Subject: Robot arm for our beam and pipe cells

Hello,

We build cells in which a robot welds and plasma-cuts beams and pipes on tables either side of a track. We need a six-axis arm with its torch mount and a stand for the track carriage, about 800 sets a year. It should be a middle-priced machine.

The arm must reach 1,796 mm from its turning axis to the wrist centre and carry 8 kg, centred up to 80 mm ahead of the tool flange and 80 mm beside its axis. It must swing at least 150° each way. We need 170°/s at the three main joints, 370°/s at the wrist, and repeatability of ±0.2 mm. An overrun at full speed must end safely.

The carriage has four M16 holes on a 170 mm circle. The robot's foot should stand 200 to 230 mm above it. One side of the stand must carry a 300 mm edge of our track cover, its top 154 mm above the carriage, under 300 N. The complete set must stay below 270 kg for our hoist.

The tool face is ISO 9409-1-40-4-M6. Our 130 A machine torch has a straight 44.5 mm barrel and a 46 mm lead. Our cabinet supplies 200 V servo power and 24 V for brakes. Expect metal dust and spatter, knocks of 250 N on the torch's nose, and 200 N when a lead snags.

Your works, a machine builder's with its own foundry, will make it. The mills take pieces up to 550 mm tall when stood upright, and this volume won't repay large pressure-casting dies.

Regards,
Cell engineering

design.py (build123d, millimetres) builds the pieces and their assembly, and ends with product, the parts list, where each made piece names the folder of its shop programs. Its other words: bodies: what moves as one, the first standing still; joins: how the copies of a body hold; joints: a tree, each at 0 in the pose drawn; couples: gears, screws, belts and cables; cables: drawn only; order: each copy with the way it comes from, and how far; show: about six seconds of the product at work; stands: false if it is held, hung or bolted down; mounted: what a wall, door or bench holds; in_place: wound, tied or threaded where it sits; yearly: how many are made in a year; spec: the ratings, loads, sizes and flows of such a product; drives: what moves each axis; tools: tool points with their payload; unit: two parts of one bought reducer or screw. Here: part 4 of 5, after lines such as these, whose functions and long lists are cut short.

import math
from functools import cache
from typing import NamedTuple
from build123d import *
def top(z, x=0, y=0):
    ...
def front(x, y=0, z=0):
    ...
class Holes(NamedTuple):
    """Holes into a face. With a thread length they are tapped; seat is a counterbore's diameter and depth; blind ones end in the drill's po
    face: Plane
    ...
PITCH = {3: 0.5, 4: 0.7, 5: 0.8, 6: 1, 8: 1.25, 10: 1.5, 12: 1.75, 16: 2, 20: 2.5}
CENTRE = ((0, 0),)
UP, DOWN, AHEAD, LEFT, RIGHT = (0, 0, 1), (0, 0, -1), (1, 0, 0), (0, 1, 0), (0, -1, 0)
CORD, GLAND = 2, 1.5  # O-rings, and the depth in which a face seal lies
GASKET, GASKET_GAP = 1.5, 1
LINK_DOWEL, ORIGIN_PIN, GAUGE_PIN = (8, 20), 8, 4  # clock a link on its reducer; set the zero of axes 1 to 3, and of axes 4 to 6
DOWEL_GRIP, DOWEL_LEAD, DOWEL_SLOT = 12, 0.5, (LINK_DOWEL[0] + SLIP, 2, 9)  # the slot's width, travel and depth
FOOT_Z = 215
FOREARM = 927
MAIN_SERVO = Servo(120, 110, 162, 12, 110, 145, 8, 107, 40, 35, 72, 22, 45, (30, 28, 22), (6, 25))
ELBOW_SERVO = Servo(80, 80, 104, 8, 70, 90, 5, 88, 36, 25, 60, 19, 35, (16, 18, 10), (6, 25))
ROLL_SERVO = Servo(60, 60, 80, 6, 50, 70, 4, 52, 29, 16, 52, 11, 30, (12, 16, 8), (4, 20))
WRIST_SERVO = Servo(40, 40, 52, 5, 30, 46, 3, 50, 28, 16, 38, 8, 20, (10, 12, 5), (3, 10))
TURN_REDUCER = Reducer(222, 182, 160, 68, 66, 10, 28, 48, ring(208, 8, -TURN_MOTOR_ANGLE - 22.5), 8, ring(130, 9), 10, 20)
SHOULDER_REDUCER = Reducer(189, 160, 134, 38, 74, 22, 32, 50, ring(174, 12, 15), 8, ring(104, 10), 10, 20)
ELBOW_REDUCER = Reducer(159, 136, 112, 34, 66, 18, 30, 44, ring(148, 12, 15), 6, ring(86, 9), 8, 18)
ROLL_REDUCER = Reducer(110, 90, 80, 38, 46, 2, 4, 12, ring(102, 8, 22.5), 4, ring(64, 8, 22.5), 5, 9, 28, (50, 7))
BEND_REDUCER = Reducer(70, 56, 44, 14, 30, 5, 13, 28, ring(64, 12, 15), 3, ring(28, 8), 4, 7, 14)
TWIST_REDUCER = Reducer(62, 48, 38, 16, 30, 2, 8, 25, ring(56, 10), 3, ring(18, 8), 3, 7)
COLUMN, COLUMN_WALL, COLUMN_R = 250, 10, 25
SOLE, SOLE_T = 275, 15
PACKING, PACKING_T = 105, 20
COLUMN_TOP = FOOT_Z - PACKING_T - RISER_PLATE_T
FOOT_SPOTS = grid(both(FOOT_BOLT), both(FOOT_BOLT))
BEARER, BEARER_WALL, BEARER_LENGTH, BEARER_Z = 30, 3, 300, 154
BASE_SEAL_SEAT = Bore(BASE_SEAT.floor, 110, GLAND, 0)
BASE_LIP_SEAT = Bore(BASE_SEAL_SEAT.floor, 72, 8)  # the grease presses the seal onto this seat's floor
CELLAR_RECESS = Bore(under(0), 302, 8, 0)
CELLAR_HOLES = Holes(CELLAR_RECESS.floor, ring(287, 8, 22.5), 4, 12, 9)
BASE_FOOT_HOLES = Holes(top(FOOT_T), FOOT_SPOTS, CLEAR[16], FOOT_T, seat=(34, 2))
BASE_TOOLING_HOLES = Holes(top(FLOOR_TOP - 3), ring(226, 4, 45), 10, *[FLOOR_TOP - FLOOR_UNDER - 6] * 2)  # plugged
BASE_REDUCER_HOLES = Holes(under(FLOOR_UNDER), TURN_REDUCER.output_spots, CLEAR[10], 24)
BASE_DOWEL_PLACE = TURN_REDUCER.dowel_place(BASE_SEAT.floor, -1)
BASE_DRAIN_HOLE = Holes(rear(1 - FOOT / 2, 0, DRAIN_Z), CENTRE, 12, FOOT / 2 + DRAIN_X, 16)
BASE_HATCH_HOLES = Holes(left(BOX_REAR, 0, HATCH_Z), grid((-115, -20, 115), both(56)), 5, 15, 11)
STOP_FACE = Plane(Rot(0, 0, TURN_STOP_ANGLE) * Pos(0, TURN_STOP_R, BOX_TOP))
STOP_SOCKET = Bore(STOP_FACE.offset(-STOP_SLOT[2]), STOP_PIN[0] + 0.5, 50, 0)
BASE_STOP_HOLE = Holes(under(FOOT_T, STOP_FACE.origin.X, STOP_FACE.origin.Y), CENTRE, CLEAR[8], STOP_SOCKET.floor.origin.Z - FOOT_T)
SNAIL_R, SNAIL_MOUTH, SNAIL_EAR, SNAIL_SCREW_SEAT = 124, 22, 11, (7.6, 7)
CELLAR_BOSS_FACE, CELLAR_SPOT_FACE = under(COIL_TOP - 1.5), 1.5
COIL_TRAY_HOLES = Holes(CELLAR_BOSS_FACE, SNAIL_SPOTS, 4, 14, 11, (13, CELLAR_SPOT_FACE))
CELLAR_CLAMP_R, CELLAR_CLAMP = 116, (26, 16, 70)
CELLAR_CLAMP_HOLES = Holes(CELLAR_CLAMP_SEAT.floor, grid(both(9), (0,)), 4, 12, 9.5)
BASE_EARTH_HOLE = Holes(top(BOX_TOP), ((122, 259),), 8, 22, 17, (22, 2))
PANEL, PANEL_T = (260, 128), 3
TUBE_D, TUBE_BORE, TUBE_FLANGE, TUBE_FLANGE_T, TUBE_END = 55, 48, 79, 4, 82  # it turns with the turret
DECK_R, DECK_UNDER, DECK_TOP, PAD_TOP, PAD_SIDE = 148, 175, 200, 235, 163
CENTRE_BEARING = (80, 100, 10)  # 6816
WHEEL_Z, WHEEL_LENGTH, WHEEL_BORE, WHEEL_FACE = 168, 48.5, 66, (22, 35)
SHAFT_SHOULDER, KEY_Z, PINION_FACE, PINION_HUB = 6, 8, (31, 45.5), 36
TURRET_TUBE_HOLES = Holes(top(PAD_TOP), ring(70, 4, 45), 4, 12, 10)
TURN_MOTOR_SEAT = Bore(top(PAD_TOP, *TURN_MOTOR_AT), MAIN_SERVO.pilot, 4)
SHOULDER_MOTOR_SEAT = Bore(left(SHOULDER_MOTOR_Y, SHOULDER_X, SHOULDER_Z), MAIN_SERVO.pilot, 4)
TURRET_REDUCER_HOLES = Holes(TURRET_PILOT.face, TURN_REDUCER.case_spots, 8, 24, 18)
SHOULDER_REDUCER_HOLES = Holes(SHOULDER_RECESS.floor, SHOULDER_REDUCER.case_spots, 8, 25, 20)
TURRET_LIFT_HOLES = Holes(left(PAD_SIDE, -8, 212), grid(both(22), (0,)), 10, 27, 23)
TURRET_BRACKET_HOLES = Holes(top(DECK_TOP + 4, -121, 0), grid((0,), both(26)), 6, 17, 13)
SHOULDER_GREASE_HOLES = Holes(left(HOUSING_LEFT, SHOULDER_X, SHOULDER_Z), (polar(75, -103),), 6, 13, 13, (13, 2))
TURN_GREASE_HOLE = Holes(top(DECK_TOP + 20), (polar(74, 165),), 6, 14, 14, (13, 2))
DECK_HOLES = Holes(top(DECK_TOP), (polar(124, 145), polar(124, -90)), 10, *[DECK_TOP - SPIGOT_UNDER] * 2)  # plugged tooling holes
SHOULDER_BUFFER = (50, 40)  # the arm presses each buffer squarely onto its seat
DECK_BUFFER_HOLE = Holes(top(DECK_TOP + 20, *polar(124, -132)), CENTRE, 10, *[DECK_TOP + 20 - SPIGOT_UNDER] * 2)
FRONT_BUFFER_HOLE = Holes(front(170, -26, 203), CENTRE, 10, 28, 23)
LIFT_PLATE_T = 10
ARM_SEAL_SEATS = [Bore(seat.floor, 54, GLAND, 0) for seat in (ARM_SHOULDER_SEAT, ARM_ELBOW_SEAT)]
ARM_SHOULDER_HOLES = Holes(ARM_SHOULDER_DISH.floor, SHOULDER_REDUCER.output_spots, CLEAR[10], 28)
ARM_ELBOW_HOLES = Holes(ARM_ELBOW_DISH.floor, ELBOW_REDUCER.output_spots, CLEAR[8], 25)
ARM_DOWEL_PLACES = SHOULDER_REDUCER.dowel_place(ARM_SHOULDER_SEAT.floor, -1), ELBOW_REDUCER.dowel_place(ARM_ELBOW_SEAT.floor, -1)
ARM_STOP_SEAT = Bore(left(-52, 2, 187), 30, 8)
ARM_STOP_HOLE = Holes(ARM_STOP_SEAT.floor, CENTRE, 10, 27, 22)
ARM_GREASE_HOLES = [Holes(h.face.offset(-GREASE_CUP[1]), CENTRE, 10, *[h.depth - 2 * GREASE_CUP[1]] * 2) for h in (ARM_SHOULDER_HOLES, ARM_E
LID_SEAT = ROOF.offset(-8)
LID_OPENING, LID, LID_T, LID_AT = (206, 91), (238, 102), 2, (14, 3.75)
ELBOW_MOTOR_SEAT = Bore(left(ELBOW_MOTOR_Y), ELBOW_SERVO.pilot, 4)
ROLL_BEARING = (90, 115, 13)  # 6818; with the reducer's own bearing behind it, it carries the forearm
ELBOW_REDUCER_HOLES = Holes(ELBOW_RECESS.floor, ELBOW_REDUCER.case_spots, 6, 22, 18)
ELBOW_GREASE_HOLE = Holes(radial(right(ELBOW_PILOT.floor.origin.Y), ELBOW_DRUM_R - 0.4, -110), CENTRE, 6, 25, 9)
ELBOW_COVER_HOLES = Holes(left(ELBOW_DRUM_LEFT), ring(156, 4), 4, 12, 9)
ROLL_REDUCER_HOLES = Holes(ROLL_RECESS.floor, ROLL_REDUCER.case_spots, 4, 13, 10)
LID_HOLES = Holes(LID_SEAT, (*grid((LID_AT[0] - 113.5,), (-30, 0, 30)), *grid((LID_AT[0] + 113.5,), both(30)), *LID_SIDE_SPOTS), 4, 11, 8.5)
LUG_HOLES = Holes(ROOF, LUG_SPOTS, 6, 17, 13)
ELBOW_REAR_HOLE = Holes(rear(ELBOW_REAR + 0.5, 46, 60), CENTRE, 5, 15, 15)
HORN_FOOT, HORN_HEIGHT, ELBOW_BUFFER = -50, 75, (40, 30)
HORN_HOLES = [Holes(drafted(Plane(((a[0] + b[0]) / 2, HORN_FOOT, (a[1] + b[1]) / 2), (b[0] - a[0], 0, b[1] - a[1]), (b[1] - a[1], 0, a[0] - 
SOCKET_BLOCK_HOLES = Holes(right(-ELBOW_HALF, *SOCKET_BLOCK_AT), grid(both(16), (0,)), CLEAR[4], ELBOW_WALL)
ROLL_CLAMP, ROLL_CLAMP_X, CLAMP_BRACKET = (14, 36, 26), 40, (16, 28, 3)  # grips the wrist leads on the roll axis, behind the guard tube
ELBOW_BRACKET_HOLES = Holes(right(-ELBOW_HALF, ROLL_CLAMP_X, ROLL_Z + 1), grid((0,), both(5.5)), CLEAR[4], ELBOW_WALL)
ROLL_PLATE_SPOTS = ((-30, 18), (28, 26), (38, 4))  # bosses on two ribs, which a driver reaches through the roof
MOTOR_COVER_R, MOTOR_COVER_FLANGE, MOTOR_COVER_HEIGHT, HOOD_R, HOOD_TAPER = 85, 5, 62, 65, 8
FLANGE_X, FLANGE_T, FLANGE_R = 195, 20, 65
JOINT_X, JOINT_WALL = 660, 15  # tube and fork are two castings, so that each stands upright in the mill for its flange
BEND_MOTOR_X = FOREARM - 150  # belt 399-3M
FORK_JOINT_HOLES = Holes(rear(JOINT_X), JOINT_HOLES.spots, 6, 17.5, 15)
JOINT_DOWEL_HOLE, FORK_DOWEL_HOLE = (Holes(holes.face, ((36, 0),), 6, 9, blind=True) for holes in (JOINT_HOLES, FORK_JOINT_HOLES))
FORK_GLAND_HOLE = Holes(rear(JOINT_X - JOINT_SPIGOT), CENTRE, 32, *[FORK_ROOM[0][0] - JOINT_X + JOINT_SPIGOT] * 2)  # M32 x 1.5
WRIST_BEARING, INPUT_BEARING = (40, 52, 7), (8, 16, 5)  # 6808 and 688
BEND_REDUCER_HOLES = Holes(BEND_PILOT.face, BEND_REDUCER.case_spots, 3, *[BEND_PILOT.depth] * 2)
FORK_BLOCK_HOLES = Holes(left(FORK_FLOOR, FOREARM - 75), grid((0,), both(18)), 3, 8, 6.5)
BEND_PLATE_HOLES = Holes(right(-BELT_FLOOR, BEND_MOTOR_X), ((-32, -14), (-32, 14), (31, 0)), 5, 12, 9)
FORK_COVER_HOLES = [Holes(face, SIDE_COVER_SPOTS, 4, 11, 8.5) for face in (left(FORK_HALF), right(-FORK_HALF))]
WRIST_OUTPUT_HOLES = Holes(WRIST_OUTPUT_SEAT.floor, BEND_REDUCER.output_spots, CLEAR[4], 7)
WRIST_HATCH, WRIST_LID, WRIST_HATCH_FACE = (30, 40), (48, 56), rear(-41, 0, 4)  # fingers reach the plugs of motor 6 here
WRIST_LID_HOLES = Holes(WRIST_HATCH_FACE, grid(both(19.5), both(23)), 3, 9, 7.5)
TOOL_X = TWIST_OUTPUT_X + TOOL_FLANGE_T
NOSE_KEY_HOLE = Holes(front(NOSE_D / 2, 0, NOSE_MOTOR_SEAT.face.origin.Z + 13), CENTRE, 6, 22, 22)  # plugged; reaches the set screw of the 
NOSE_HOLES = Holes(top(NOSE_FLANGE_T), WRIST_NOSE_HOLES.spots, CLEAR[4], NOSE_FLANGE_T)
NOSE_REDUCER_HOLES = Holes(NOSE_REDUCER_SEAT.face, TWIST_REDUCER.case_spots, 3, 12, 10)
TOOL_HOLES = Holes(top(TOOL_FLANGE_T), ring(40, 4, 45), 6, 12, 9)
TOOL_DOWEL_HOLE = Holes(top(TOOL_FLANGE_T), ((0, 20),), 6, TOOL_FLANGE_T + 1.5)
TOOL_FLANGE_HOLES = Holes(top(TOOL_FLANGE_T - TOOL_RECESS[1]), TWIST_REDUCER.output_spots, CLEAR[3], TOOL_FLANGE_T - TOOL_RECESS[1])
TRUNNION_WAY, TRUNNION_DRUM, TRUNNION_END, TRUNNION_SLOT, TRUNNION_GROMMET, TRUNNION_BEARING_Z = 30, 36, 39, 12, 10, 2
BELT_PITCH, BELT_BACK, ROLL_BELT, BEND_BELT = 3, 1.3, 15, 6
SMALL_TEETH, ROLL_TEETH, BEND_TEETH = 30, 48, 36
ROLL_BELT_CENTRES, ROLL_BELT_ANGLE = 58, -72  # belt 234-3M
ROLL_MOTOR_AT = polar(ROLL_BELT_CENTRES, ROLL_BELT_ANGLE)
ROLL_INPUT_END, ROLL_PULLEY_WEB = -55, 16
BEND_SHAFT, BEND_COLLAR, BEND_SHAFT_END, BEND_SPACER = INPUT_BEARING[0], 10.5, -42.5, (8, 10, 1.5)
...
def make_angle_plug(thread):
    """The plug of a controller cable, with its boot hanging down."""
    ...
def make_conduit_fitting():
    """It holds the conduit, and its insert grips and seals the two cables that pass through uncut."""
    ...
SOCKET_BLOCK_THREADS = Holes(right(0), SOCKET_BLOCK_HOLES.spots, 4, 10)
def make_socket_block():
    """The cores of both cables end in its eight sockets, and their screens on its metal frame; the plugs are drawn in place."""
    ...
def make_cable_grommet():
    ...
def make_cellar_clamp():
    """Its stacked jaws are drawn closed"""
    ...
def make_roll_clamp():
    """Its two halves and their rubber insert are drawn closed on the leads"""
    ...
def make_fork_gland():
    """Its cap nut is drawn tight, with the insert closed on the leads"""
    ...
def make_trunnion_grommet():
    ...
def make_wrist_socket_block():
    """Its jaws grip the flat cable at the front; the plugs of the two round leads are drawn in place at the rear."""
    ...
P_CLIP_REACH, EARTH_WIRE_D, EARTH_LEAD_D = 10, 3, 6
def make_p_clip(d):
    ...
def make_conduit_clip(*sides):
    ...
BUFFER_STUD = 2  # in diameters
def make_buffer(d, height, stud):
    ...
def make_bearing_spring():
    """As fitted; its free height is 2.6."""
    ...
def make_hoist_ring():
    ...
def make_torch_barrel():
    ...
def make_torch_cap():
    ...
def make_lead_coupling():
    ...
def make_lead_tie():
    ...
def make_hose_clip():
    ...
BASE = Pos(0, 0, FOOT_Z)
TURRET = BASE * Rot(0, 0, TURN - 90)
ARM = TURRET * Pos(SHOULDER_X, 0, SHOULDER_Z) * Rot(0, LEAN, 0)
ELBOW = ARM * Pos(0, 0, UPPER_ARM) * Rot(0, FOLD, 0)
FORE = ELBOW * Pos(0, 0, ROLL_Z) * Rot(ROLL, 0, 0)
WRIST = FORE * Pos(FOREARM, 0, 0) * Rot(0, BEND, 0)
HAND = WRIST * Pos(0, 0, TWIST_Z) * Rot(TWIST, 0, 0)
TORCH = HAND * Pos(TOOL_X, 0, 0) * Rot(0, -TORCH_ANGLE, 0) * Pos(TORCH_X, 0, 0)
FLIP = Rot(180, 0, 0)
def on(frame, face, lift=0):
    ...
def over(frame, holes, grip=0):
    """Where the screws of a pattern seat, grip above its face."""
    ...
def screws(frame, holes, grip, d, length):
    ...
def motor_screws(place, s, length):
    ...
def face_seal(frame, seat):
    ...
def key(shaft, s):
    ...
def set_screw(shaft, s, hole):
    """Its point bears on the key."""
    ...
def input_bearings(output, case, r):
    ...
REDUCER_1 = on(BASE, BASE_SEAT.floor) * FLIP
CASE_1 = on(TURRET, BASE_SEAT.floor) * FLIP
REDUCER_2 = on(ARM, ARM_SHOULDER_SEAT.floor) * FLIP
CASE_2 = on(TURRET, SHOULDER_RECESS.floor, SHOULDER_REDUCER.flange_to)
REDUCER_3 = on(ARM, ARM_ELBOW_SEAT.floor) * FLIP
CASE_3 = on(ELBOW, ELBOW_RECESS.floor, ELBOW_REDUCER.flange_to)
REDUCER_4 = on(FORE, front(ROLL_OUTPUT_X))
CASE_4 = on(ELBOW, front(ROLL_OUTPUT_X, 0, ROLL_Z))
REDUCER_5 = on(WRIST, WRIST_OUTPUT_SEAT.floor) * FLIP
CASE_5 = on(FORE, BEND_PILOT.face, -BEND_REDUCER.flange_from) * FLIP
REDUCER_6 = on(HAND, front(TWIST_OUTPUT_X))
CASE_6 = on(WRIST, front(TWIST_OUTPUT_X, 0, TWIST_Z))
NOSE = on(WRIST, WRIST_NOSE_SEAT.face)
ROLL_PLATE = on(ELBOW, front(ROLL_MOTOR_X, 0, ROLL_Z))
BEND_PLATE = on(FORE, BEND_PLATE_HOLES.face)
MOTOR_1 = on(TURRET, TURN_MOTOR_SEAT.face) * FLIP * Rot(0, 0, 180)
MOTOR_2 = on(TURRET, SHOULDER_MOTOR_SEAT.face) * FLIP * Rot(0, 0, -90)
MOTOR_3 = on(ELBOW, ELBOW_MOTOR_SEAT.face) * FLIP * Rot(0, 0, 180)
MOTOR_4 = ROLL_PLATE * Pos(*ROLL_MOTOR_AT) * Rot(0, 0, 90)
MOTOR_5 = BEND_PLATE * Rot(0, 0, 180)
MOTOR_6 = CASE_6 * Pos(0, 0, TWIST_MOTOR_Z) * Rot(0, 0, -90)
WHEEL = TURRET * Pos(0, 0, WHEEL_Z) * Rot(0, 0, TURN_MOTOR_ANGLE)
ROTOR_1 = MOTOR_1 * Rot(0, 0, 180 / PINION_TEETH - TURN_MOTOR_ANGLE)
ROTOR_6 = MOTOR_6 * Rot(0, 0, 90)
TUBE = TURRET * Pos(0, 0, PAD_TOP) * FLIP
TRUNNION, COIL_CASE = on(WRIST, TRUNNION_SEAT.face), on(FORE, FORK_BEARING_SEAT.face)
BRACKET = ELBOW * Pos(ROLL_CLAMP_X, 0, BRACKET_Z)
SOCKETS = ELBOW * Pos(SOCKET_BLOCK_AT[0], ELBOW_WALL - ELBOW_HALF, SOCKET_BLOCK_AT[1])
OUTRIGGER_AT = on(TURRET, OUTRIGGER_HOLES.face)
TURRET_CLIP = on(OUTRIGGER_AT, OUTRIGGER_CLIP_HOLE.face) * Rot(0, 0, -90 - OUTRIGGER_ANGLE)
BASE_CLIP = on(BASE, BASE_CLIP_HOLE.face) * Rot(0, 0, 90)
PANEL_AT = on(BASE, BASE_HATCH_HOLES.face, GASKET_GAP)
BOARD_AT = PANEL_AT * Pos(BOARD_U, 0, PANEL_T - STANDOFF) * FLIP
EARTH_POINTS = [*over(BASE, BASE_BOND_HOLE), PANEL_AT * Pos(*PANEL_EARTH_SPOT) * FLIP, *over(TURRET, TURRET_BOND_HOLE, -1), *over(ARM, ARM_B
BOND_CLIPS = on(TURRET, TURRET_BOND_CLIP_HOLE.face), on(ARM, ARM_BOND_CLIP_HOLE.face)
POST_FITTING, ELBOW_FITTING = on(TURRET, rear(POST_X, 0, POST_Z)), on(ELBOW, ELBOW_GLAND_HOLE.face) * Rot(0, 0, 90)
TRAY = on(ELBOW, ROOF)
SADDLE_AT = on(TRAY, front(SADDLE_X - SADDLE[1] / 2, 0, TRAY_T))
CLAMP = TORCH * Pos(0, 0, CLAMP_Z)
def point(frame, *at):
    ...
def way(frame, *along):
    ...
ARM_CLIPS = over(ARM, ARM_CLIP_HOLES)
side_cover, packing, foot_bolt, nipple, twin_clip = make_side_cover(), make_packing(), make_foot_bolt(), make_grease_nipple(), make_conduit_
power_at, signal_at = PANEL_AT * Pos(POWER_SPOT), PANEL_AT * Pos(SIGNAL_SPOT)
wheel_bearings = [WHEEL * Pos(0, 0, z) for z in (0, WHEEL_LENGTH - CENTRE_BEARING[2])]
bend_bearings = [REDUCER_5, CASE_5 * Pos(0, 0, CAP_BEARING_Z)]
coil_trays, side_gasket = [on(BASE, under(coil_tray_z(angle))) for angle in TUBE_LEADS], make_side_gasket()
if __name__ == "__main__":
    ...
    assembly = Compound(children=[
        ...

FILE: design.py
        Plane((-BEARER_LENGTH / 2, -COLUMN / 2, BEARER_Z), (0, -1, 0), (1, 0, 0)).location * make_cover_bearer(),  # Cover bearer-1
        Pos(0, -COLUMN / 2 - BEARER_WALL, SOLE_T) * Rot(0, 0, -90) * make_bearer_post(),  # Bearer post-1
        *[Rot(0, 0, a) * Pos(PACKING_AT, PACKING_AT, FOOT_Z - PACKING_T) * packing for a in range(0, 360, 90)],  # Packing

        *[place * make_ring(17, 30, 3) for place in over(BASE, BASE_FOOT_HOLES, -2)],  # Foot washer
        *[place * foot_bolt for place in over(BASE, BASE_FOOT_HOLES, 1)],  # Foot bolt
        *[Pos(x, y, COLUMN_TOP) * FLIP * make_nut(16, 24, 14.8) for x, y in FOOT_SPOTS],  # Foot nut

        BASE * make_base(),  # Base-1
        TUBE * make_cable_tube(),  # Cable tube-1
        TUBE * Pos(0, 0, TUBE_GROOVE[1] + TUBE_GROOVE[2] / 2) * make_o_ring(56.4, CORD),  # Tube O ring-1
        *screws(TURRET, TURRET_TUBE_HOLES, TUBE_FLANGE_T, 4, 12),  # Tube screw
        *[TURRET * Pos(0, 0, z) * make_cable_grommet() for z in (GROMMET_Z, PAD_TOP + 2 - GROMMET_LENGTH)],  # Cable grommet
        on(BASE, CELLAR_CLAMP_HOLES.face) * make_cellar_clamp(),  # Cellar clamp-1
        *screws(BASE, CELLAR_CLAMP_HOLES, CELLAR_CLAMP[2] - SNAIL_SCREW_SEAT[1], 4, 70),  # Cellar clamp screw
        TURRET * make_cable_drum(),  # Cable drum-1
        *[place * make_low_coil_tray() for place in coil_trays[:2]],  # Low coil tray
        *[place * make_high_coil_tray() for place in coil_trays[2:]],  # High coil tray
        *screws(BASE, COIL_TRAY_HOLES, CELLAR_CLAMP[2] - SNAIL_SCREW_SEAT[1] - CELLAR_SPOT_FACE, 4, 70),  # Coil tray screw
        on(BASE, CELLAR_RECESS.floor) * make_cellar_gasket(),  # Cellar gasket-1
        on(BASE, CELLAR_RECESS.floor, GASKET_GAP) * make_cellar_lid(),  # Cellar lid-1
        *screws(BASE, CELLAR_HOLES, GASKET_GAP + LID_T, 4, 10),  # Cellar screw
        *[place * make_set_screw(10, 12) for place in over(BASE, BASE_TOOLING_HOLES)],  # Base plug
        face_seal(BASE, BASE_SEAL_SEAT),  # Base O ring-1
        on(BASE, BASE_LIP_SEAT.floor) * FLIP * make_oil_seal(TUBE_D, BASE_LIP_SEAT.d, BASE_LIP_SEAT.depth),  # Tube oil seal-1
        on(BASE, BASE_DRAIN_HOLE.face, -1) * make_set_screw(12, 12),  # Drain plug-1
        *[on(frame, place, DOWEL_GRIP - LINK_DOWEL[1]) * make_ring(0, *LINK_DOWEL) for frame, place in zip((BASE, ARM, ARM), (BASE_DOWEL_PLACE, *ARM_DOWEL_PLACES))],  # Link dowel
        REDUCER_1 * make_cycloid_output(TURN_REDUCER),  # Turn reducer carrier-1
        *screws(BASE, BASE_REDUCER_HOLES, 0, 10, 40),  # Base screw
        on(BASE, STOP_SOCKET.floor) * make_stop_pin(),  # Stop pin-1
        *screws(BASE, BASE_STOP_HOLE, 0, 8, 40),  # Stop pin screw
        on(BASE, STOP_FACE) * make_stop_collar(),  # Stop collar-1
        *[place * make_conduit_clip(1) for place in (BASE_CLIP, ARM_CLIPS[1])],  # Feed clip
        over(BASE, BASE_EARTH_HOLE, -2)[0] * make_ring(8.4, 16, 2),  # Earth lug-1
        *screws(BASE, BASE_EARTH_HOLE, 0, 8, 12),  # Earth screw
        *[place * make_ring(5.3, 10, 0.6) for place in EARTH_POINTS],  # Earth lock washer
        *[place * Pos(0, 0, 0.6) * make_ring(5.3, 10, 1) for place in EARTH_POINTS],  # Ring terminal
        *[EARTH_POINTS[k] * Pos(0, 0, 1.6) * make_cap_screw(5, 10) for k in (0, 2, 3)],  # Bond screw
        *[place * make_p_clip(EARTH_WIRE_D) for place in BOND_CLIPS],  # Bond clip
        *[place * Pos(0, 0, 1) * make_cap_screw(3, 6) for place in BOND_CLIPS],  # Bond clip screw
        PANEL_AT * Pos(*PANEL_EARTH_SPOT, PANEL_T) * make_cap_screw(5, 12),  # Panel earth screw-1
        EARTH_POINTS[1] * Pos(0, 0, 1.6) * make_nut(5, 8, 4.7),  # Panel earth nut-1
        PANEL_AT * make_connector_panel(),  # Connector panel-1
        on(BASE, BASE_HATCH_HOLES.face) * make_panel_gasket(),  # Panel gasket-1
        *screws(BASE, BASE_HATCH_HOLES, GASKET_GAP + PANEL_T, 5, 12),  # Panel screw
        power_at * Pos(0, 0, PANEL_T) * make_bulkhead(POWER_THREAD),  # Base socket-1
        signal_at * Pos(0, 0, PANEL_T) * make_bulkhead(SIGNAL_THREAD),  # Signal socket-1
        power_at * Pos(0, 0, PANEL_T) * make_angle_plug(POWER_THREAD),  # Controller plug-1
        signal_at * Pos(0, 0, PANEL_T) * make_angle_plug(SIGNAL_THREAD),  # Signal plug-1
        power_at * FLIP * make_nut(POWER_THREAD, 46, 5),  # Socket nut-1
        signal_at * FLIP * make_nut(SIGNAL_THREAD, 30, 5),  # Screen nut-1
        *[place * FLIP * make_ring(3, 4.2, STANDOFF) for place in over(PANEL_AT, PANEL_STANDOFF_HOLES)],  # Standoff
        BOARD_AT * make_battery_board(),  # Battery board-1
        *[BOARD_AT * Pos(u, v, BOARD_T) * make_cap_screw(3, 8) for u, v in BOARD_SPOTS],  # Board screw

        TURRET * make_turret(),  # Turret-1
        CASE_1 * make_cycloid_case(TURN_REDUCER),  # Turn reducer case-1
        *[CASE_1 * Pos(0, 0, z) * make_main_bearing(TURN_REDUCER) for z in main_bearing_levels(TURN_REDUCER)],  # Turn main bearing
        CASE_1 * Pos(0, 0, -TURN_REDUCER.case_from) * make_oil_seal(TURN_REDUCER.output, TURN_REDUCER.output + 12, 7),  # Turn oil seal-1
        CASE_1 * Pos(0, 0, -TURN_REDUCER.flange_to - 6.35) * make_o_ring(TURN_REDUCER.pilot - 3.6, CORD),  # Turn O ring-1
        *screws(TURRET, TURRET_REDUCER_HOLES, 20, 8, 35),  # Turn case screw
        WHEEL * make_centre_gear(),  # Centre gear-1
        WHEEL * make_sun_gear(),  # Turn sun gear-1
        *[place * make_bearing_ring(CENTRE_BEARING, False) for place in wheel_bearings],  # Centre bearing inner
        *[place * make_bearing_ring(CENTRE_BEARING, True) for place in wheel_bearings],  # Centre bearing outer
        WHEEL * Pos(0, 0, WHEEL_LENGTH) * make_bearing_spring(),  # Bearing spring-1
        on(TURRET, DECK_BUFFER_HOLE.face) * make_buffer(*SHOULDER_BUFFER, 10),  # Deck buffer-1
        on(TURRET, FRONT_BUFFER_HOLE.face) * make_buffer(*SHOULDER_BUFFER, 10),  # Shoulder buffer-1
        *[place * make_set_screw(10, 12) for place in over(TURRET, DECK_HOLES)],  # Deck plug
        *[face_seal(TURRET, seat) for seat in (TURN_MOTOR_SEAT, SHOULDER_MOTOR_SEAT)],  # Main motor O ring
        *[place * make_stator(MAIN_SERVO) for place in (MOTOR_1, MOTOR_2)],  # Main motor stator
        *[place * make_brake(MAIN_SERVO) for place in (MOTOR_1, MOTOR_2)],  # Main motor brake
        *[place * make_encoder(MAIN_SERVO) for place in (MOTOR_1, MOTOR_2)],  # Main motor encoder
        *[place * make_rotor(MAIN_SERVO) for place in (ROTOR_1, MOTOR_2)],  # Main motor rotor
        *motor_screws(MOTOR_1, MAIN_SERVO, 22),  # Turn motor screw
        *motor_screws(MOTOR_2, MAIN_SERVO, 22),  # Shoulder motor screw
        *[key(place, s) for place, s in ((ROTOR_1, MAIN_SERVO), (MOTOR_2, MAIN_SERVO), (MOTOR_3, ELBOW_SERVO))],  # Key
        ROTOR_1 * make_pinion(),  # Pinion-1
        ROTOR_1 * Pos(0, 0, PINION_FACE[1]) * make_ring(6.4, 30, 2),  # Pinion washer-1
        ROTOR_1 * Pos(0, 0, PINION_FACE[1] + 2) * make_cap_screw(6, 16),  # Pinion screw-1
        on(TURRET, TURRET_LIFT_HOLES.face) * make_lifting_plate(),  # Lifting plate-1
        *screws(TURRET, TURRET_LIFT_HOLES, LIFT_PLATE_T, 10, 30),  # Lifting plate screw
        over(on(TURRET, TURRET_LIFT_HOLES.face), LIFT_EYE_HOLE)[0] * make_hoist_ring(),  # Hoist ring-1
        on(TURRET, TURRET_BRACKET_HOLES.face) * make_harness_post(),  # Harness post-1
        *[place * make_ring(6.4, 11, 0.7) for place in (*over(TURRET, TURRET_BRACKET_HOLES, POST_T), *over(ELBOW, LUG_HOLES, TRAY_T))],  # Serrated washer
        *screws(TURRET, TURRET_BRACKET_HOLES, POST_T + 0.7, 6, 14),  # Post screw
        OUTRIGGER_AT * make_outrigger(),  # Outrigger-1
        *screws(OUTRIGGER_AT, OUTRIGGER_SCREW_HOLES, 0, 8, 22),  # Outrigger screw
        *[place * make_conduit_fitting() for place in (POST_FITTING, ELBOW_FITTING)],  # Conduit fitting
        POST_FITTING * Pos(0, 0, -POST_T) * FLIP * make_nut(FITTING_THREAD, 30, 5),  # Connector nut-1
        *[place * nipple for holes in (TURN_GREASE_HOLE, SHOULDER_GREASE_HOLES) for place in over(TURRET, holes, -2)],  # Grease nipple
        *[on(ARM, holes.face) * make_set_screw(10, 12) for holes in ARM_GREASE_HOLES],  # Grease plug

        CASE_2 * make_cycloid_case(SHOULDER_REDUCER),  # Shoulder reducer case-1
        *[CASE_2 * Pos(0, 0, z) * make_main_bearing(SHOULDER_REDUCER) for z in main_bearing_levels(SHOULDER_REDUCER)],  # Shoulder main bearing
        CASE_2 * Pos(0, 0, -SHOULDER_REDUCER.case_from) * make_oil_seal(SHOULDER_REDUCER.output, SHOULDER_REDUCER.output + 12, 7),  # Shoulder oil seal-1
        CASE_2 * Pos(0, 0, -SHOULDER_REDUCER.flange_to - 6.35) * make_o_ring(SHOULDER_REDUCER.pilot - 3.6, CORD),  # Shoulder O ring-1
        *screws(TURRET, SHOULDER_REDUCER_HOLES, 18, 8, 35),  # Shoulder case screw
        MOTOR_2 * make_input_gear(SHOULDER_REDUCER, MAIN_SERVO),  # Shoulder input gear-1
        *[place * Pos(0, 0, s.reach + INPUT_NOSE) * make_cap_screw(6, 50) for place, s in ((MOTOR_2, MAIN_SERVO), (MOTOR_3, ELBOW_SERVO))],  # Input gear screw
        REDUCER_2 * make_cycloid_output(SHOULDER_REDUCER),  # Shoulder reducer carrier-1
        ARM * make_upper_arm(),  # Upper arm-1
        *[face_seal(ARM, seat) for seat in ARM_SEAL_SEATS],  # Arm O ring
        *[place * make_ring(10.5, 20, 2) for place in over(ARM, ARM_SHOULDER_HOLES)],  # Shoulder washer
        *screws(ARM, ARM_SHOULDER_HOLES, 2, 10, 45),  # Shoulder screw
        *[place * make_ring(8.4, 16, 1.6) for place in over(ARM, ARM_ELBOW_HOLES)],  # Elbow washer
        *screws(ARM, ARM_ELBOW_HOLES, 1.6, 8, 40),  # Elbow screw
        on(ARM, ARM_STOP_SEAT.face) * make_shoulder_stop(),  # Shoulder stop-1
        *screws(ARM, ARM_STOP_HOLE, ARM_STOP_SEAT.depth + STOP_SCREW_SEAT, 10, 45),  # Stop screw
        *[place * twin_clip for place in (ARM_CLIPS[0], TURRET_CLIP)],  # Conduit clip
        *[place * Pos(0, 0, 3) * make_cap_screw(8, 16) for place in (*ARM_CLIPS, TURRET_CLIP, BASE_CLIP)],  # Clip screw
        REDUCER_3 * make_cycloid_output(ELBOW_REDUCER),  # Elbow reducer carrier-1

        ELBOW * make_elbow_housing(),  # Elbow housing-1
        CASE_3 * make_cycloid_case(ELBOW_REDUCER),  # Elbow reducer case-1
        *[CASE_3 * Pos(0, 0, z) * make_main_bearing(ELBOW_REDUCER) for z in main_bearing_levels(ELBOW_REDUCER)],  # Elbow main bearing
        CASE_3 * Pos(0, 0, -ELBOW_REDUCER.case_from) * make_oil_seal(ELBOW_REDUCER.output, ELBOW_REDUCER.output + 12, 7),  # Elbow oil seal-1
        CASE_3 * Pos(0, 0, -ELBOW_REDUCER.flange_to - 6.35) * make_o_ring(ELBOW_REDUCER.pilot - 3.6, CORD),  # Elbow O ring-1
        *screws(ELBOW, ELBOW_REDUCER_HOLES, 14, 6, 30),  # Elbow case screw
        MOTOR_3 * make_stator(ELBOW_SERVO),  # Elbow motor stator-1
        MOTOR_3 * make_brake(ELBOW_SERVO),  # Elbow motor brake-1
        MOTOR_3 * make_encoder(ELBOW_SERVO),  # Elbow motor encoder-1
        MOTOR_3 * make_rotor(ELBOW_SERVO),  # Elbow motor rotor-1
        MOTOR_3 * make_input_gear(ELBOW_REDUCER, ELBOW_SERVO),  # Elbow input gear-1
        face_seal(ELBOW, ELBOW_MOTOR_SEAT),  # Elbow motor O ring-1
        on(ELBOW, ELBOW_GREASE_HOLE.face) * nipple,  # Grease nipple
        *[on(ELBOW, holes.face) * make_buffer(*ELBOW_BUFFER, 8) for holes in HORN_HOLES],  # Elbow buffer
        SOCKETS * make_socket_block(),  # Socket block-1
        *[place * make_ring(4.3, 8, 0.5) for place in over(ELBOW, SOCKET_BLOCK_HOLES)],  # Screen washer
        *screws(ELBOW, SOCKET_BLOCK_HOLES, 0.5, 4, 16),  # Socket block screw
        BRACKET * make_clamp_bracket(),  # Clamp bracket-1
        *screws(ELBOW, ELBOW_BRACKET_HOLES, 0, 4, 12),  # Clamp bracket screw
        on(BRACKET, BRACKET_CLAMP_HOLES.face) * make_roll_clamp(),  # Roll clamp-1
        *screws(BRACKET, BRACKET_CLAMP_HOLES, ROLL_CLAMP[2], 4, 30),  # Roll clamp screw
        *screws(ELBOW, ELBOW_REAR_HOLE, 0, 5, 10),  # Elbow rear screw
        *motor_screws(MOTOR_3, ELBOW_SERVO, 16),  # Elbow motor screw
        on(ELBOW, ELBOW_COVER_HOLES.face) * make_motor_gasket(),  # Motor gasket-1
        on(ELBOW, ELBOW_COVER_HOLES.face, GASKET_GAP) * make_motor_cover(),  # Motor cover-1
        *screws(ELBOW, ELBOW_COVER_HOLES, GASKET_GAP + MOTOR_COVER_FLANGE - 1, 4, 12),  # Motor cover screw
        on(ELBOW, LID_SEAT) * make_elbow_gasket(),  # Elbow gasket-1
        on(ELBOW, LID_SEAT, GASKET_GAP) * make_elbow_lid(),  # Elbow lid-1
        *screws(ELBOW, LID_HOLES, GASKET_GAP + LID_T, 4, 10),  # Lid screw
        TRAY * make_lead_tray(),  # Lead tray-1
        *screws(ELBOW, LUG_HOLES, TRAY_T + 0.7, 6, 14),  # Tray screw
        SADDLE_AT * make_lead_saddle(),  # Lead saddle-1
        SADDLE_AT * make_lead_tie(),  # Cable tie-1
        *[place * FLIP * make_cap_screw(6, 16) for place in over(TRAY, TRAY_HOLES[1], -TRAY_T)],  # Saddle screw
        on(TRAY, TRAY_HOLES[2].face) * make_lead_coupling(),  # Lead coupling-1
        *[place * FLIP * make_cap_screw(5, 14) for place in over(TRAY, TRAY_HOLES[2], -TRAY_T)],  # Coupling screw
        *[place * make_nut(5, 8, 4.7) for place in over(TRAY, TRAY_HOLES[2], 4)],  # Coupling nut

        CASE_4 * make_circular_spline(ROLL_REDUCER),  # Roll circular spline-1
        CASE_4 * make_wave_generator(ROLL_REDUCER, ROLL_INPUT_END),  # Roll wave generator-1
        REDUCER_4 * make_flexspline(ROLL_REDUCER),  # Roll flexspline-1
        *input_bearings(REDUCER_4, CASE_4, ROLL_REDUCER),  # Roll input bearing
        *screws(ELBOW, ROLL_REDUCER_HOLES, 8, 4, 16),  # Roll case screw
        REDUCER_4 * Pos(0, 0, HUB_SHOULDER - ROLL_BEARING[2]) * make_bearing_ring(ROLL_BEARING, False),  # Roll bearing inner-1
        REDUCER_4 * Pos(0, 0, HUB_SHOULDER - ROLL_BEARING[2]) * make_bearing_ring(ROLL_BEARING, True),  # Roll bearing outer-1
        CASE_4 * make_roll_pulley(),  # Roll pulley-1
        *screws(CASE_4, ROLL_PULLEY_HOLES, 0, 3, 22),  # Roll pulley screw
        MOTOR_4 * make_motor_pulley(ROLL_SERVO, ROLL_BELT),  # Roll motor pulley-1
        key(MOTOR_4, ROLL_SERVO),  # Roll key-1
        ROLL_PLATE * Pos(*ROLL_MOTOR_AT) * Rot(0, 0, ROLL_BELT_ANGLE + 180) * make_belt(ROLL_TEETH, ROLL_BELT_CENTRES, ROLL_BELT),  # Roll belt-1
        ROLL_PLATE * make_roll_motor_plate(),  # Roll motor plate-1
        *[ROLL_PLATE * Pos(u, v) * FLIP * make_cap_screw(5, 20) for u, v in ROLL_PLATE_SPOTS],  # Roll plate screw
        MOTOR_4 * make_stator(ROLL_SERVO),  # Roll motor stator-1
        MOTOR_4 * make_brake(ROLL_SERVO),  # Roll motor brake-1
        MOTOR_4 * make_encoder(ROLL_SERVO),  # Roll motor encoder-1
        MOTOR_4 * make_rotor(ROLL_SERVO),  # Roll motor rotor-1
        *motor_screws(MOTOR_4, ROLL_SERVO, 12),  # Roll motor screw
        REDUCER_4 * make_roll_hub(),  # Roll hub-1
        *screws(REDUCER_4, HUB_REDUCER_HOLES, 0, 5, 16),  # Hub screw
        REDUCER_4 * Pos(0, 0, HUB_WEB) * make_guard_tube(),  # Guard tube-1

        FORE * make_forearm(),  # Forearm-1
        *[place * make_ring(6.4, 11, 1.6) for place in over(REDUCER_4, HUB_FOREARM_HOLES, FLANGE_T)],  # Forearm washer
        *screws(REDUCER_4, HUB_FOREARM_HOLES, FLANGE_T + 1.6, 6, 30),  # Forearm screw
        FORE * make_wrist_fork(),  # Wrist fork-1
        *[place * make_ring(6.4, 11, 1.6) for place in over(FORE, FORK_JOINT_HOLES, JOINT_WALL)],  # Forearm washer
        *screws(FORE, FORK_JOINT_HOLES, JOINT_WALL + 1.6, 6, 30),  # Forearm screw
        on(FORE, FORK_GLAND_HOLE.face) * make_fork_gland(),  # Fork gland-1
        *[on(FORE, holes.face) * side_gasket for holes in FORK_COVER_HOLES],  # Side gasket
        *[on(FORE, holes.face, GASKET_GAP) * Pos(FOREARM, 0) * side_cover for holes in FORK_COVER_HOLES],  # Side cover
        *[screw for holes in FORK_COVER_HOLES for screw in screws(FORE, holes, GASKET_GAP + 4, 4, 12)],  # Side cover screw
        BEND_PLATE * make_bend_motor_plate(),  # Bend motor plate-1
        *screws(FORE, BEND_PLATE_HOLES, BEND_PLATE_T, 5, 10),  # Bend plate screw
        *[place * make_stator(WRIST_SERVO) for place in (MOTOR_5, MOTOR_6)],  # Wrist motor stator
        *[place * make_brake(WRIST_SERVO) for place in (MOTOR_5, MOTOR_6)],  # Wrist motor brake
        *[place * make_encoder(WRIST_SERVO) for place in (MOTOR_5, MOTOR_6)],  # Wrist motor encoder
        *[place * make_rotor(WRIST_SERVO) for place in (MOTOR_5, ROTOR_6)],  # Wrist motor rotor
        *[key(place, WRIST_SERVO) for place in (MOTOR_5, ROTOR_6)],  # Wrist key
        *motor_screws(MOTOR_5, WRIST_SERVO, 8),  # Bend motor screw
        *motor_screws(MOTOR_6, WRIST_SERVO, 12),  # Twist motor screw
        CASE_5 * make_bend_pulley(),  # Bend pulley-1
        CASE_5 * make_bend_shaft(),  # Bend shaft-1
        *[CASE_5 * Pos(BEND_SHAFT / 2, 0, z) * make_key(*BEND_KEY) for z in BEND_KEY_LEVELS],  # Bend key

        *[CASE_5 * Pos(0, 0, z) * make_ring(*BEND_SPACER) for z in (-BEND_REDUCER.length, CAP_BEARING_Z - BEND_SPACER[2])],  # Bend spacer
        on(CASE_5, BEND_SHAFT_HOLE.face, 0.5) * make_ring(3.2, 12, 1),  # Bend pulley washer-1
        on(CASE_5, BEND_SHAFT_HOLE.face, 1.5) * make_button_screw(3, 8),  # Bend pulley screw-1
        MOTOR_5 * make_motor_pulley(WRIST_SERVO, BEND_BELT),  # Bend motor pulley-1
        BEND_PLATE * make_belt(BEND_TEETH, FOREARM - BEND_MOTOR_X, BEND_BELT),  # Bend belt-1
        *[set_screw(place, s, pulley_hole(s)) for place, s in ((MOTOR_4, ROLL_SERVO), (MOTOR_5, WRIST_SERVO))],  # Set screw
        set_screw(CASE_6, WRIST_SERVO, TWIST_SET_HOLE),  # Set screw
        CASE_5 * make_circular_spline(BEND_REDUCER),  # Bend circular spline-1
        CASE_5 * make_wave_generator(BEND_REDUCER, BEND_SPACER[2] - BEND_REDUCER.length),  # Bend wave generator-1
        REDUCER_5 * make_flexspline(BEND_REDUCER),  # Bend flexspline-1
        CASE_5 * make_input_cap(),  # Input cap-1
        *[place * make_bearing_ring(INPUT_BEARING, False) for place in bend_bearings],  # Input bearing inner
        *[place * make_bearing_ring(INPUT_BEARING, True) for place in bend_bearings],  # Input bearing outer
        *screws(FORE, BEND_REDUCER_HOLES, BEND_REDUCER.flange_to - BEND_REDUCER.flange_from + CAP_FLANGE_T, 3, 25),  # Bend case screw
        COIL_CASE * make_coil_case(),  # Coil case-1
        *screws(COIL_CASE, CASE_HOLES, -CASE_HOLES.seat[1], 3, 8),  # Coil case screw
        on(FORE, FORK_BLOCK_HOLES.face) * make_wrist_socket_block(),  # Wrist socket block-1
        *screws(FORE, FORK_BLOCK_HOLES, 3, 3, 8),  # Wrist block screw

        WRIST * make_wrist_body(),  # Wrist body-1
        TRUNNION * make_trunnion(),  # Trunnion-1
        TRUNNION * Pos(0, 0, TRUNNION_SHOULDER) * make_trunnion_grommet(),  # Trunnion grommet-1
        TRUNNION * Pos(0, 0, TRUNNION_BEARING_Z) * make_bearing_ring(WRIST_BEARING, False),  # Wrist bearing inner-1
        TRUNNION * Pos(0, 0, TRUNNION_BEARING_Z) * make_bearing_ring(WRIST_BEARING, True),  # Wrist bearing outer-1
        *[place * FLIP * make_ring(4.3, 9, 0.8) for place in over(WRIST, WRIST_OUTPUT_HOLES, -WRIST_OUTPUT_HOLES.depth)],  # Wrist washer
        *[place * FLIP * make_cap_screw(4, 14) for place in over(WRIST, WRIST_OUTPUT_HOLES, -WRIST_OUTPUT_HOLES.depth - 0.8)],  # Wrist screw
        on(WRIST, WRIST_HATCH_FACE) * make_wrist_gasket(),  # Wrist gasket-1
        on(WRIST, WRIST_HATCH_FACE, GASKET_GAP) * make_wrist_lid(),  # Wrist lid-1
        *screws(WRIST, WRIST_LID_HOLES, GASKET_GAP + LID_T, 3, 8),  # Wrist lid screw
        NOSE * make_wrist_nose(),  # Wrist nose-1
        *screws(NOSE, NOSE_HOLES, 0, 4, 12),  # Nose screw
        on(NOSE, NOSE_KEY_HOLE.face, -0.3) * make_set_screw(6, 10),  # Nose plug-1
        CASE_6 * make_circular_spline(TWIST_REDUCER),  # Twist circular spline-1
        CASE_6 * make_wave_generator(TWIST_REDUCER, TWIST_MOTOR_Z + SHAFT_SHOULDER),  # Twist wave generator-1
        REDUCER_6 * make_flexspline(TWIST_REDUCER),  # Twist flexspline-1
        *screws(NOSE, NOSE_REDUCER_HOLES, 17, 3, 25),  # Twist case screw
        REDUCER_6 * make_tool_flange(),  # Tool flange-1
        *screws(REDUCER_6, TOOL_FLANGE_HOLES, 0, 3, 14),  # Flange screw
        *[place * make_ring(0, 6, 16) for place in (*over(REDUCER_6, TOOL_DOWEL_HOLE, -10), *over(REDUCER_4, HUB_DOWEL_HOLE, -8), *over(FORE, FORK_DOWEL_HOLE, -8))],  # Dowel

        on(HAND, front(TOOL_X)) * make_torch_bracket(),  # Torch bracket-1
        on(HAND, front(TOOL_X)) * make_centring_spigot(),  # Centring spigot-1
        *screws(REDUCER_6, TOOL_HOLES, HOLDER_T, 6, 12),  # Bracket screw
        CLAMP * make_torch_clamp(),  # Torch clamp-1
        *[place * FLIP * make_cap_screw(5, 16) for place in over(CLAMP, CLAMP_FLANGE_HOLES, -CLAMP_FLANGE_T)],  # Clamp screw
        CLAMP * make_clamp_cap(),  # Clamp cap-1
        *screws(CLAMP, CLAMP_CAP_HOLES, -CLAMP_CAP_HOLES.seat[1], 5, 30),  # Clamp cap screw
        CLAMP * Pos(0, 0, CLAMP_HEIGHT) * make_torch_collar(),  # Torch collar-1
        *[on(CLAMP * Pos(0, 0, CLAMP_HEIGHT), hole.face, 8 - (COLLAR_D - TORCH_D) / 2) * make_cap_screw(5, 8) for hole in COLLAR_HOLES],  # Collar screw
        TORCH * make_torch_barrel(),  # Torch barrel-1
        TORCH * make_torch_cap(),  # Torch cap-1
        TORCH * Pos(0, 0, TORCH_SLEEVE + 11) * Rot(0, 0, -55) * make_hose_clip(),  # Hose clip-1
    ])


# ---------------------------------------------------------------- the product

def each(name, count=1, first=1):
    return [f"{name}-{k}" for k in range(first, first + count)]


def one(*names):
    return [f"{name}-1" for name in names]


def made(material, finish, *names):
    return {name: {"folder": name.lower().replace(" ", "_"), "material": material, "finish": finish} for name in names}


def female(holes):
    return [{"male": False, "d": holes.d, "pitch": PITCH[holes.d], "from": point(place, 0, 0, 0), "to": point(place, 0, 0, -holes.depth)} for place in over(Location(), holes)]


def thread(male, d, pitch, end):
    return [{"male": male, "d": d, "pitch": pitch, "from": [0, 0, 0], "to": [0, 0, end]}]


def bought(name, finish, grams, material="steel", **more):
    return {"bought": name, "finish": finish, "material": material, "grams": grams, **more}


def servo_pieces(name, s, rating, grams):
    unit = f"AC servo motor {rating} with shaft seal, 24 V holding brake and 17-bit absolute encoder"
    end = {"threads": female(Holes(top(s.reach), CENTRE, 6, 18))} if s.shaft > 12 else {}
    return {f"{name} motor stator": bought(unit, MOTOR_BLACK, round(0.58 * grams)), f"{name} motor brake": bought(unit, MOTOR_BLACK, round(0.19 * grams)),
            f"{name} motor encoder": bought(unit, "#1c1c20 plastic", round(0.03 * grams), "PBT-GF30"), f"{name} motor rotor": bought(unit, "steel", round(0.2 * grams), **end)}


def cycloid_pieces(name, r, unit, grams, gear, gear_grams):
    return {f"{name} reducer case": bought(unit, "blackened steel", round(0.3 * grams)), f"{name} reducer carrier": bought(unit, "steel", round(0.63 * grams) - gear_grams, threads=female(output_holes(r))),
            f"{name} main bearing": bought(unit, "steel", round(0.035 * grams)), f"{name} {gear} gear": bought(unit, "steel", gear_grams),
            f"{name} oil seal": bought(unit, "black rubber", 20, "rubber NBR"), f"{name} O ring": bought(f"O-ring {r.pilot - 5} x 2 NBR", "black rubber", 2, "rubber NBR")}


def wave_pieces(name, r, unit, grams):
    bearings = {f"{name} input bearing": bought(unit, "steel", grams[3])} if r.input_bearing else {}
    return {f"{name} circular spline": bought(unit, "steel", grams[0]), f"{name} wave generator": bought(unit, "steel", grams[1], threads=[t for holes in INPUT_HOLES[r] for t in female(holes)]),
            f"{name} flexspline": bought(unit, "steel", grams[2], threads=female(output_holes(r))), **bearings}


def pulley_piece(name, grams, **more):
    return bought(f"timing pulley {name}", "aluminium", grams, "aluminium 6061-T6", **more)


def buffer_piece(size, stud, grams):
    return bought(f"polyurethane stop buffer {size[0]}x{size[1]} with M{stud} stud", "black rubber", grams, "TPU", threads=thread(True, stud, PITCH[stud], -BUFFER_STUD * stud))


def motor(name, k=1):
    return [f"{name} motor {part}-{k}" for part in ("stator", "brake", "encoder")]


def cycloid_case(name):
    return [*one(f"{name} reducer case", f"{name} oil seal"), *each(f"{name} main bearing", 2)]


def wave_unit(name, bearings=2):
    return [*one(f"{name} circular spline", f"{name} flexspline", f"{name} wave generator"), *each(f"{name} input bearing", bearings)]


def hinge(name, parent, child, frame, axis=(0, 0, 1), travel=None, pose=0):
    return {"name": name, "type": "hinge", "on": parent, "moves": child, "at": point(frame, 0, 0, 0), "axis": way(frame, *axis), **({"range": [end - pose for end in travel]} if travel else {})}


def put(copies, frame=None, along=(0, 0, 1), travel=60):
    return {"put": [copies] if isinstance(copies, str) else copies, **({"from": way(frame, *along), "travel": travel} if frame is not None else {})}


def moves(frame, *steps):
    return [list(Vector(point(frame, *step)) - frame.position) for step in steps]


def group(name, *steps):
    return {"group": name, "steps": list(steps)}


def go(seconds, *angles, cuts=False):
    return {"move": dict(zip(("turn", "shoulder", "elbow", "roll", "bend", "twist"), angles)), "seconds": seconds, "steady": cuts}


def bond(k, screw):
    return [put(copy, EARTH_POINTS[k - 1]) for copy in (f"Earth lock washer-{k}", f"Ring terminal-{k}", screw)]


def cycloid_group(name, frame, k):
    """The dowel is pressed in on the bench, with the carrier's rear face on the anvil."""
    return group(f"{name.lower()} reducer", put([*cycloid_case(name), f"{name} reducer carrier-1"]), put(f"Link dowel-{k}", frame), put(f"{name} O ring-1", frame, DOWN, 30))


CREAM, CHARCOAL, RED, MOTOR_BLACK, EARTH_GREEN = "#eadfc0 paint", "#343336 paint", "#c4202c paint", "#17171a paint", "#9ab522 rubber"
# Screws of the drives and reducers are class 12.9; these, the screws over gaskets and all set screws go in with thread locker, the plugs and the input cap with sealant.
SCREWS = {"M3x6": ("Bond clip",), "M3x8": ("Board", "Bend motor", "Wrist lid", "Coil case", "Wrist block"), "M3x12": ("Twist motor",), "M3x14": ("Flange",), "M3x22": ("Roll pulley",), "M3x25": ("Twist case", "Bend case"),
          "M4x10": ("Lid", "Cellar"), "M4x12": ("Motor cover", "Side cover", "Nose", "Tube", "Roll motor", "Clamp bracket"), "M4x14": ("Wrist",), "M4x16": ("Roll case", "Socket block"),
          "M4x30": ("Roll clamp",), "M4x70": ("Cellar clamp", "Coil tray"),
          "M5x8": ("Collar",), "M5x10": ("Bend plate", "Bond", "Elbow rear"), "M5x12": ("Panel", "Panel earth"), "M5x14": ("Coupling",), "M5x16": ("Hub", "Clamp", "Elbow motor"),
          "M5x20": ("Roll plate",), "M5x30": ("Clamp cap",),
          "M6x12": ("Bracket",), "M6x14": ("Post", "Tray"), "M6x16": ("Pinion", "Saddle"), "M6x30": ("Elbow case", "Forearm"), "M6x50": ("Input gear",),
          "M8x12": ("Earth",), "M8x16": ("Clip",), "M8x22": ("Outrigger", "Turn motor", "Shoulder motor"), "M8x35": ("Turn case", "Shoulder case"), "M8x40": ("Elbow", "Stop pin"),
          "M10x30": ("Lifting plate",), "M10x40": ("Base",), "M10x45": ("Shoulder", "Stop")}
POWER_CONNECTOR = "keyed screened circular connector M40, 35 poles: 7 of 40 A and 28 of 13 A, 250 V, with angled plug"
SIGNAL_CONNECTOR = "keyed screened circular connector M25, 19 poles of 5 A, with angled plug"

product = {
    "name": "Six-axis welding and cutting robot arm",
    "yearly": 800,
    "pieces": {
        **made("cast iron", CHARCOAL, "Base", "Turret"),
        **made("aluminium A356", CREAM, "Upper arm", "Elbow housing", "Forearm", "Wrist fork", "Wrist body"),  # heat treated to T6 before they are machined
        **made("aluminium A356", CREAM, "Motor cover", "Side cover"),
        **made("aluminium 6061-T6", CREAM, "Wrist nose"),
        **made("aluminium 5052-H32", CREAM, "Elbow lid", "Wrist lid"),
        **made("aluminium 6061-T6", "anodised aluminium", "Torch clamp", "Clamp cap", "Torch collar", "Guard tube", "Cable drum", "Input cap"),
        **made("mild steel S235", RED, "Riser sole", "Riser column", "Riser top"),
        **made("mild steel S235", "#3a3228 paint", "Cover bearer", "Bearer post"),
        **made("mild steel S235", CHARCOAL, "Connector panel", "Cellar lid", "Harness post", "Outrigger", "Lead tray"),
        **made("structural steel S355", CHARCOAL, "Lifting plate"),
        **made("mild steel S235", "zinc steel", "Roll motor plate", "Bend motor plate", "Clamp bracket"),
        **made("structural steel S355", "blackened steel", "Torch bracket", "Stop pin"),
        **made("steel C45", "blackened steel", "Cable tube", "Trunnion", "Centring spigot", "Bend shaft"),
        **made("steel C45", CREAM, "Roll hub", "Shoulder stop"),
        **made("steel C45", "zinc steel", "Tool flange"),
        **made("case-hardening steel 16MnCr5", "steel", "Centre gear", "Pinion"),
        **made("phenolic laminate", "#e6c79c plastic", "Packing"),
        **made("acetal (POM)", "black plastic", "Lead saddle", "Coil case", "High coil tray", "Low coil tray"),
        **made("foam", "black rubber", "Cellar gasket", "Panel gasket", "Elbow gasket", "Motor gasket", "Side gasket", "Wrist gasket", "Stop collar"),
        **made("FR4", "green", "Battery board"),
        **servo_pieces("Main", MAIN_SERVO, "1.6 kW 200 V 5.1 Nm", 8200),
        **servo_pieces("Elbow", ELBOW_SERVO, "750 W 200 V 2.4 Nm", 3100),
        **servo_pieces("Roll", ROLL_SERVO, "200 W 200 V 0.64 Nm", 1200),
        **servo_pieces("Wrist", WRIST_SERVO, "100 W 200 V 0.32 Nm 6000 rpm", 620),
        **cycloid_pieces("Turn", TURN_REDUCER, "hollow cycloidal reducer size 50C, 32.54:1, 490 Nm", 14600, "sun", 390),
        **cycloid_pieces("Shoulder", SHOULDER_REDUCER, "cycloidal reducer size 80N, 153:1, 784 Nm", 9700, "input", 390),
        **cycloid_pieces("Elbow", ELBOW_REDUCER, "cycloidal reducer size 42N, 126:1, 412 Nm", 6500, "input", 260),
        **wave_pieces("Roll", ROLL_REDUCER, "sealed hollow-shaft strain wave reducer size 25, 50:1, with crossed roller bearing and input bearings", (780, 200, 380, 40)),
        **wave_pieces("Bend", BEND_REDUCER, "flat strain wave reducer size 20, 80:1, 70 x 30, 24 Nm rated, 51 Nm peak, 5000 rpm input, with sealed crossed roller bearing and keyed hub", (485, 50, 115)),
        **wave_pieces("Twist", TWIST_REDUCER, "sealed flat strain wave reducer size 17, 50:1, 11 Nm rated, 23 Nm peak, with crossed roller bearing", (330, 55, 75)),
        "Roll pulley": pulley_piece("48-3M-15 without flanges, to bolt on a hollow shaft 38", 40),
        "Roll motor pulley": pulley_piece("30-3M-15 with flanges and hub, bore 11 with keyway", 32, threads=female(pulley_hole(ROLL_SERVO))),
        "Bend pulley": pulley_piece("36-3M-06 without flanges, counterbored, bore 8 with keyway", 24),
        "Bend motor pulley": pulley_piece("30-3M-06 with flanges and hub, bore 8 with keyway", 19, threads=female(pulley_hole(WRIST_SERVO))),
        "Roll belt": bought("timing belt 234-3M-15", "black rubber", 9, "rubber"),
        "Bend belt": bought("timing belt 399-3M-6", "black rubber", 6, "rubber"),
        "Centre bearing inner": bought("ball bearing 6816ZZ C3 80x100x10", "steel", 60),
        "Centre bearing outer": bought("ball bearing 6816ZZ C3 80x100x10", "steel", 95),
        "Roll bearing inner": bought("ball bearing 6818-2RS 90x115x13", "steel", 115),
        "Roll bearing outer": bought("ball bearing 6818-2RS 90x115x13", "steel", 165),
        "Wrist bearing inner": bought("ball bearing 6808-2RS 40x52x7", "steel", 13),
        "Wrist bearing outer": bought("ball bearing 6808-2RS 40x52x7", "steel", 20),
        "Input bearing inner": bought("ball bearing 688-2RS C3 8x16x5", "steel", 1.3),
        "Input bearing outer": bought("ball bearing 688-2RS C3 8x16x5", "steel", 2.7),
        "Tube oil seal": bought("radial shaft seal 55x72x8 NBR", "black rubber", 20, "rubber NBR"),
        **{f"{name} O ring": bought(f"O-ring {d} x {CORD} NBR", "black rubber", 1, "rubber NBR") for name, d in (("Tube", 56), ("Base", 106), ("Arm", 50), ("Main motor", 106), ("Elbow motor", 66))},
        "Bearing spring": bought("disc spring for ball bearings 99x70.5x1, free height 2.6", "blackened steel", 30),
        "Earth lock washer": bought("serrated lock washer DIN 6798 A 5.3", "zinc steel", 0.25),
        "Serrated washer": bought("serrated lock washer DIN 6798 A 6.4", "zinc steel", 0.4),
        "Screen washer": bought("serrated lock washer DIN 6798 A 4.3", "zinc steel", 0.15),
        "Ring terminal": bought("crimp ring terminal M5, 2.5 mm2", "zinc steel", 0.5, "copper"),
        "Earth lug": bought("crimp ring terminal M8, 10 mm2", "zinc steel", 3, "copper"),
        **{name: bought(f"parallel key DIN 6885 B {w}x{w}x{length}", "steel", grams)
           for name, (w, length), grams in (("Key", MAIN_SERVO.key, 7), ("Roll key", ROLL_SERVO.key, 2.5), ("Wrist key", WRIST_SERVO.key, 0.7), ("Bend key", BEND_KEY, 0.2))},
        "Bend pulley washer": bought("large washer 3.2x12x1", "zinc steel", 0.8),
        "Bend spacer": bought("bearing spacer ring 8x10x1.5", "steel", 0.3),
        "Forearm washer": bought("hardened washer ISO 7092 6.4x11x1.6", "zinc steel", 0.8),
        "Pinion washer": bought("large washer 6.4x30x2", "zinc steel", 11),
        "Deck buffer": buffer_piece(SHOULDER_BUFFER, 10, 120),
        "Shoulder buffer": buffer_piece(SHOULDER_BUFFER, 10, 120),
        "Elbow buffer": buffer_piece(ELBOW_BUFFER, 8, 60),
        "Grease nipple": bought("grease nipple DIN 71412 A M6", "zinc steel", 4, threads=thread(True, 6, 1, -6)),
        "Hoist ring": bought("swivel hoist ring M10, 450 kg", "zinc steel", 170, threads=thread(True, 10, 1.5, -LIFT_PLATE_T)),
        "Base socket": bought(POWER_CONNECTOR, "zinc steel", 190, "zinc", threads=thread(True, POWER_THREAD, 1.5, -22)),
        "Controller plug": bought(POWER_CONNECTOR, "black plastic", 340, "PA6"),
        "Signal socket": bought(SIGNAL_CONNECTOR, "zinc steel", 80, "zinc", threads=thread(True, SIGNAL_THREAD, 1.5, -22)),
        "Signal plug": bought(SIGNAL_CONNECTOR, "black plastic", 130, "PA6"),
        "Socket nut": bought("EMC lock nut M40x1.5 with cutting teeth", "zinc steel", 22, threads=thread(False, POWER_THREAD, 1.5, 5)),
        "Screen nut": bought("EMC lock nut M25x1.5 with cutting teeth", "zinc steel", 11, threads=thread(False, SIGNAL_THREAD, 1.5, 5)),
        "Conduit fitting": bought("conduit fitting M25 for conduit 32, with two-way cord grip insert", "black plastic", 35, "PA6", threads=thread(True, FITTING_THREAD, 1.5, -FITTING_REACH)),
        "Connector nut": bought("lock nut M25x1.5", "zinc steel", 11, threads=thread(False, FITTING_THREAD, 1.5, 5)),
        "Socket block": bought("metal frame with screen clamps, four keyed 6-pole and four screened 7-pole crimp sockets and their plugs, 13 A, 250 V", "aluminium", 65, "aluminium A380", threads=female(SOCKET_BLOCK_THREADS)),
        "Wrist socket block": bought("block of a keyed 6-pole and a screened 7-pole crimp socket with their plugs and a flat cable clamp, 5 A, 250 V", "black plastic", 25, "PA6"),
        "Cable grommet": bought("slit six-way cable grommet and cord grip 48", "black rubber", 35, "rubber NBR"),
        "Trunnion grommet": bought("slit flat cable grommet and cord grip 30", "black rubber", 8, "rubber NBR"),
        "Cellar clamp": bought("stacking cable clamp for six cables", "black plastic", 25, "PA6"),
        "Roll clamp": bought("split cable clamp with rubber insert 4 x 6", "black plastic", 12, "PA6"),
        "Fork gland": bought("cable gland M32x1.5 with slit cord grip insert 4 x 6", "black plastic", 28, "PA6", threads=thread(True, FORK_GLAND_HOLE.d, 1.5, -GLAND_REACH)),
        "Bond clip": bought("P-clip 3 for M3", "black plastic", 0.25, "PA6"),
        "Conduit clip": bought("twin conduit clip 32", "blackened steel", 110),  # its hinged halves are drawn closed
        "Feed clip": bought("conduit clip 32", "blackened steel", 65),  # likewise
        "Lead coupling": bought("plasma torch lead coupling, flange mounted", "black plastic", 220, "PA6-GF30"),
        "Torch barrel": bought("plasma machine torch 130 A, barrel 44.5", "#2b2a33 plastic", 900, "PA6-GF30"),
        "Torch cap": bought("plasma machine torch 130 A, barrel 44.5", "brass", 350, "brass C360"),
        "Cable tie": bought("cable tie 250 x 4.8", "#e4e2d6 plastic", 1.4, "PA6"),
        "Hose clip": bought("worm drive hose clip 40-60", "stainless steel", 20),
        "Standoff": {"bought": f"STANDOFF M3x{STANDOFF}"},
        "Set screw": {"bought": "ISO4026 M3x4"},
        "Nose plug": {"bought": "ISO4026 M6x10"},
        "Deck plug": {"bought": "ISO4026 M10x12"},
        "Base plug": {"bought": "ISO4026 M10x12"},
        "Grease plug": {"bought": "ISO4026 M10x12"},
        "Drain plug": {"bought": "ISO4026 M12x12"},
        "Wrist washer": {"bought": "ISO7089 M4"},
        "Bend pulley screw": {"bought": "ISO7380 M3x8"},
        "Link dowel": {"bought": "ISO2338 8x20"},
        "Shoulder washer": {"bought": "ISO7089 M10"},
        "Elbow washer": {"bought": "ISO7089 M8"},
        "Coupling nut": {"bought": "ISO4032 M5"},
        "Panel earth nut": {"bought": "ISO4032 M5"},
        "Dowel": {"bought": "ISO2338 6x16"},
        "Foot bolt": {"bought": "ISO4017 M16x80"},
        "Foot washer": {"bought": "ISO7089 M16"},
        "Foot nut": {"bought": "ISO4032 M16"},
        **{f"{name} screw": {"bought": f"ISO4762 {size}"} for size, names in SCREWS.items() for name in names},
    },
    "bodies": {
        "base": one("Riser sole", "Base"),
        "turret": [*one("Turret", "Turn O ring", "Shoulder O ring", "Cable tube", "Cable drum", "Tube O ring", "Lifting plate", "Hoist ring", "Harness post", "Conduit fitting", "Connector nut"), "Centre bearing outer-2",
                   *one("Bearing spring", "Deck buffer", "Shoulder buffer", "Outrigger"), *each("Deck plug", 2), *each("Main motor O ring", 2), *each("Cable grommet", 2), *each("Tube screw", 4),
                   *cycloid_case("Turn"), *cycloid_case("Shoulder"), *motor("Main"), *motor("Main", 2), *each("Turn case screw", 8), *each("Shoulder case screw", 12),
                   *each("Turn motor screw", 4), *each("Shoulder motor screw", 4), *each("Lifting plate screw", 2), *each("Post screw", 2), *each("Serrated washer", 2), *each("Grease nipple", 2),
                   *each("Outrigger screw", 2), "Conduit clip-2", "Clip screw-3", "Earth lock washer-3", "Ring terminal-3", "Bond screw-2", "Bond clip-1", "Bond clip screw-1"],
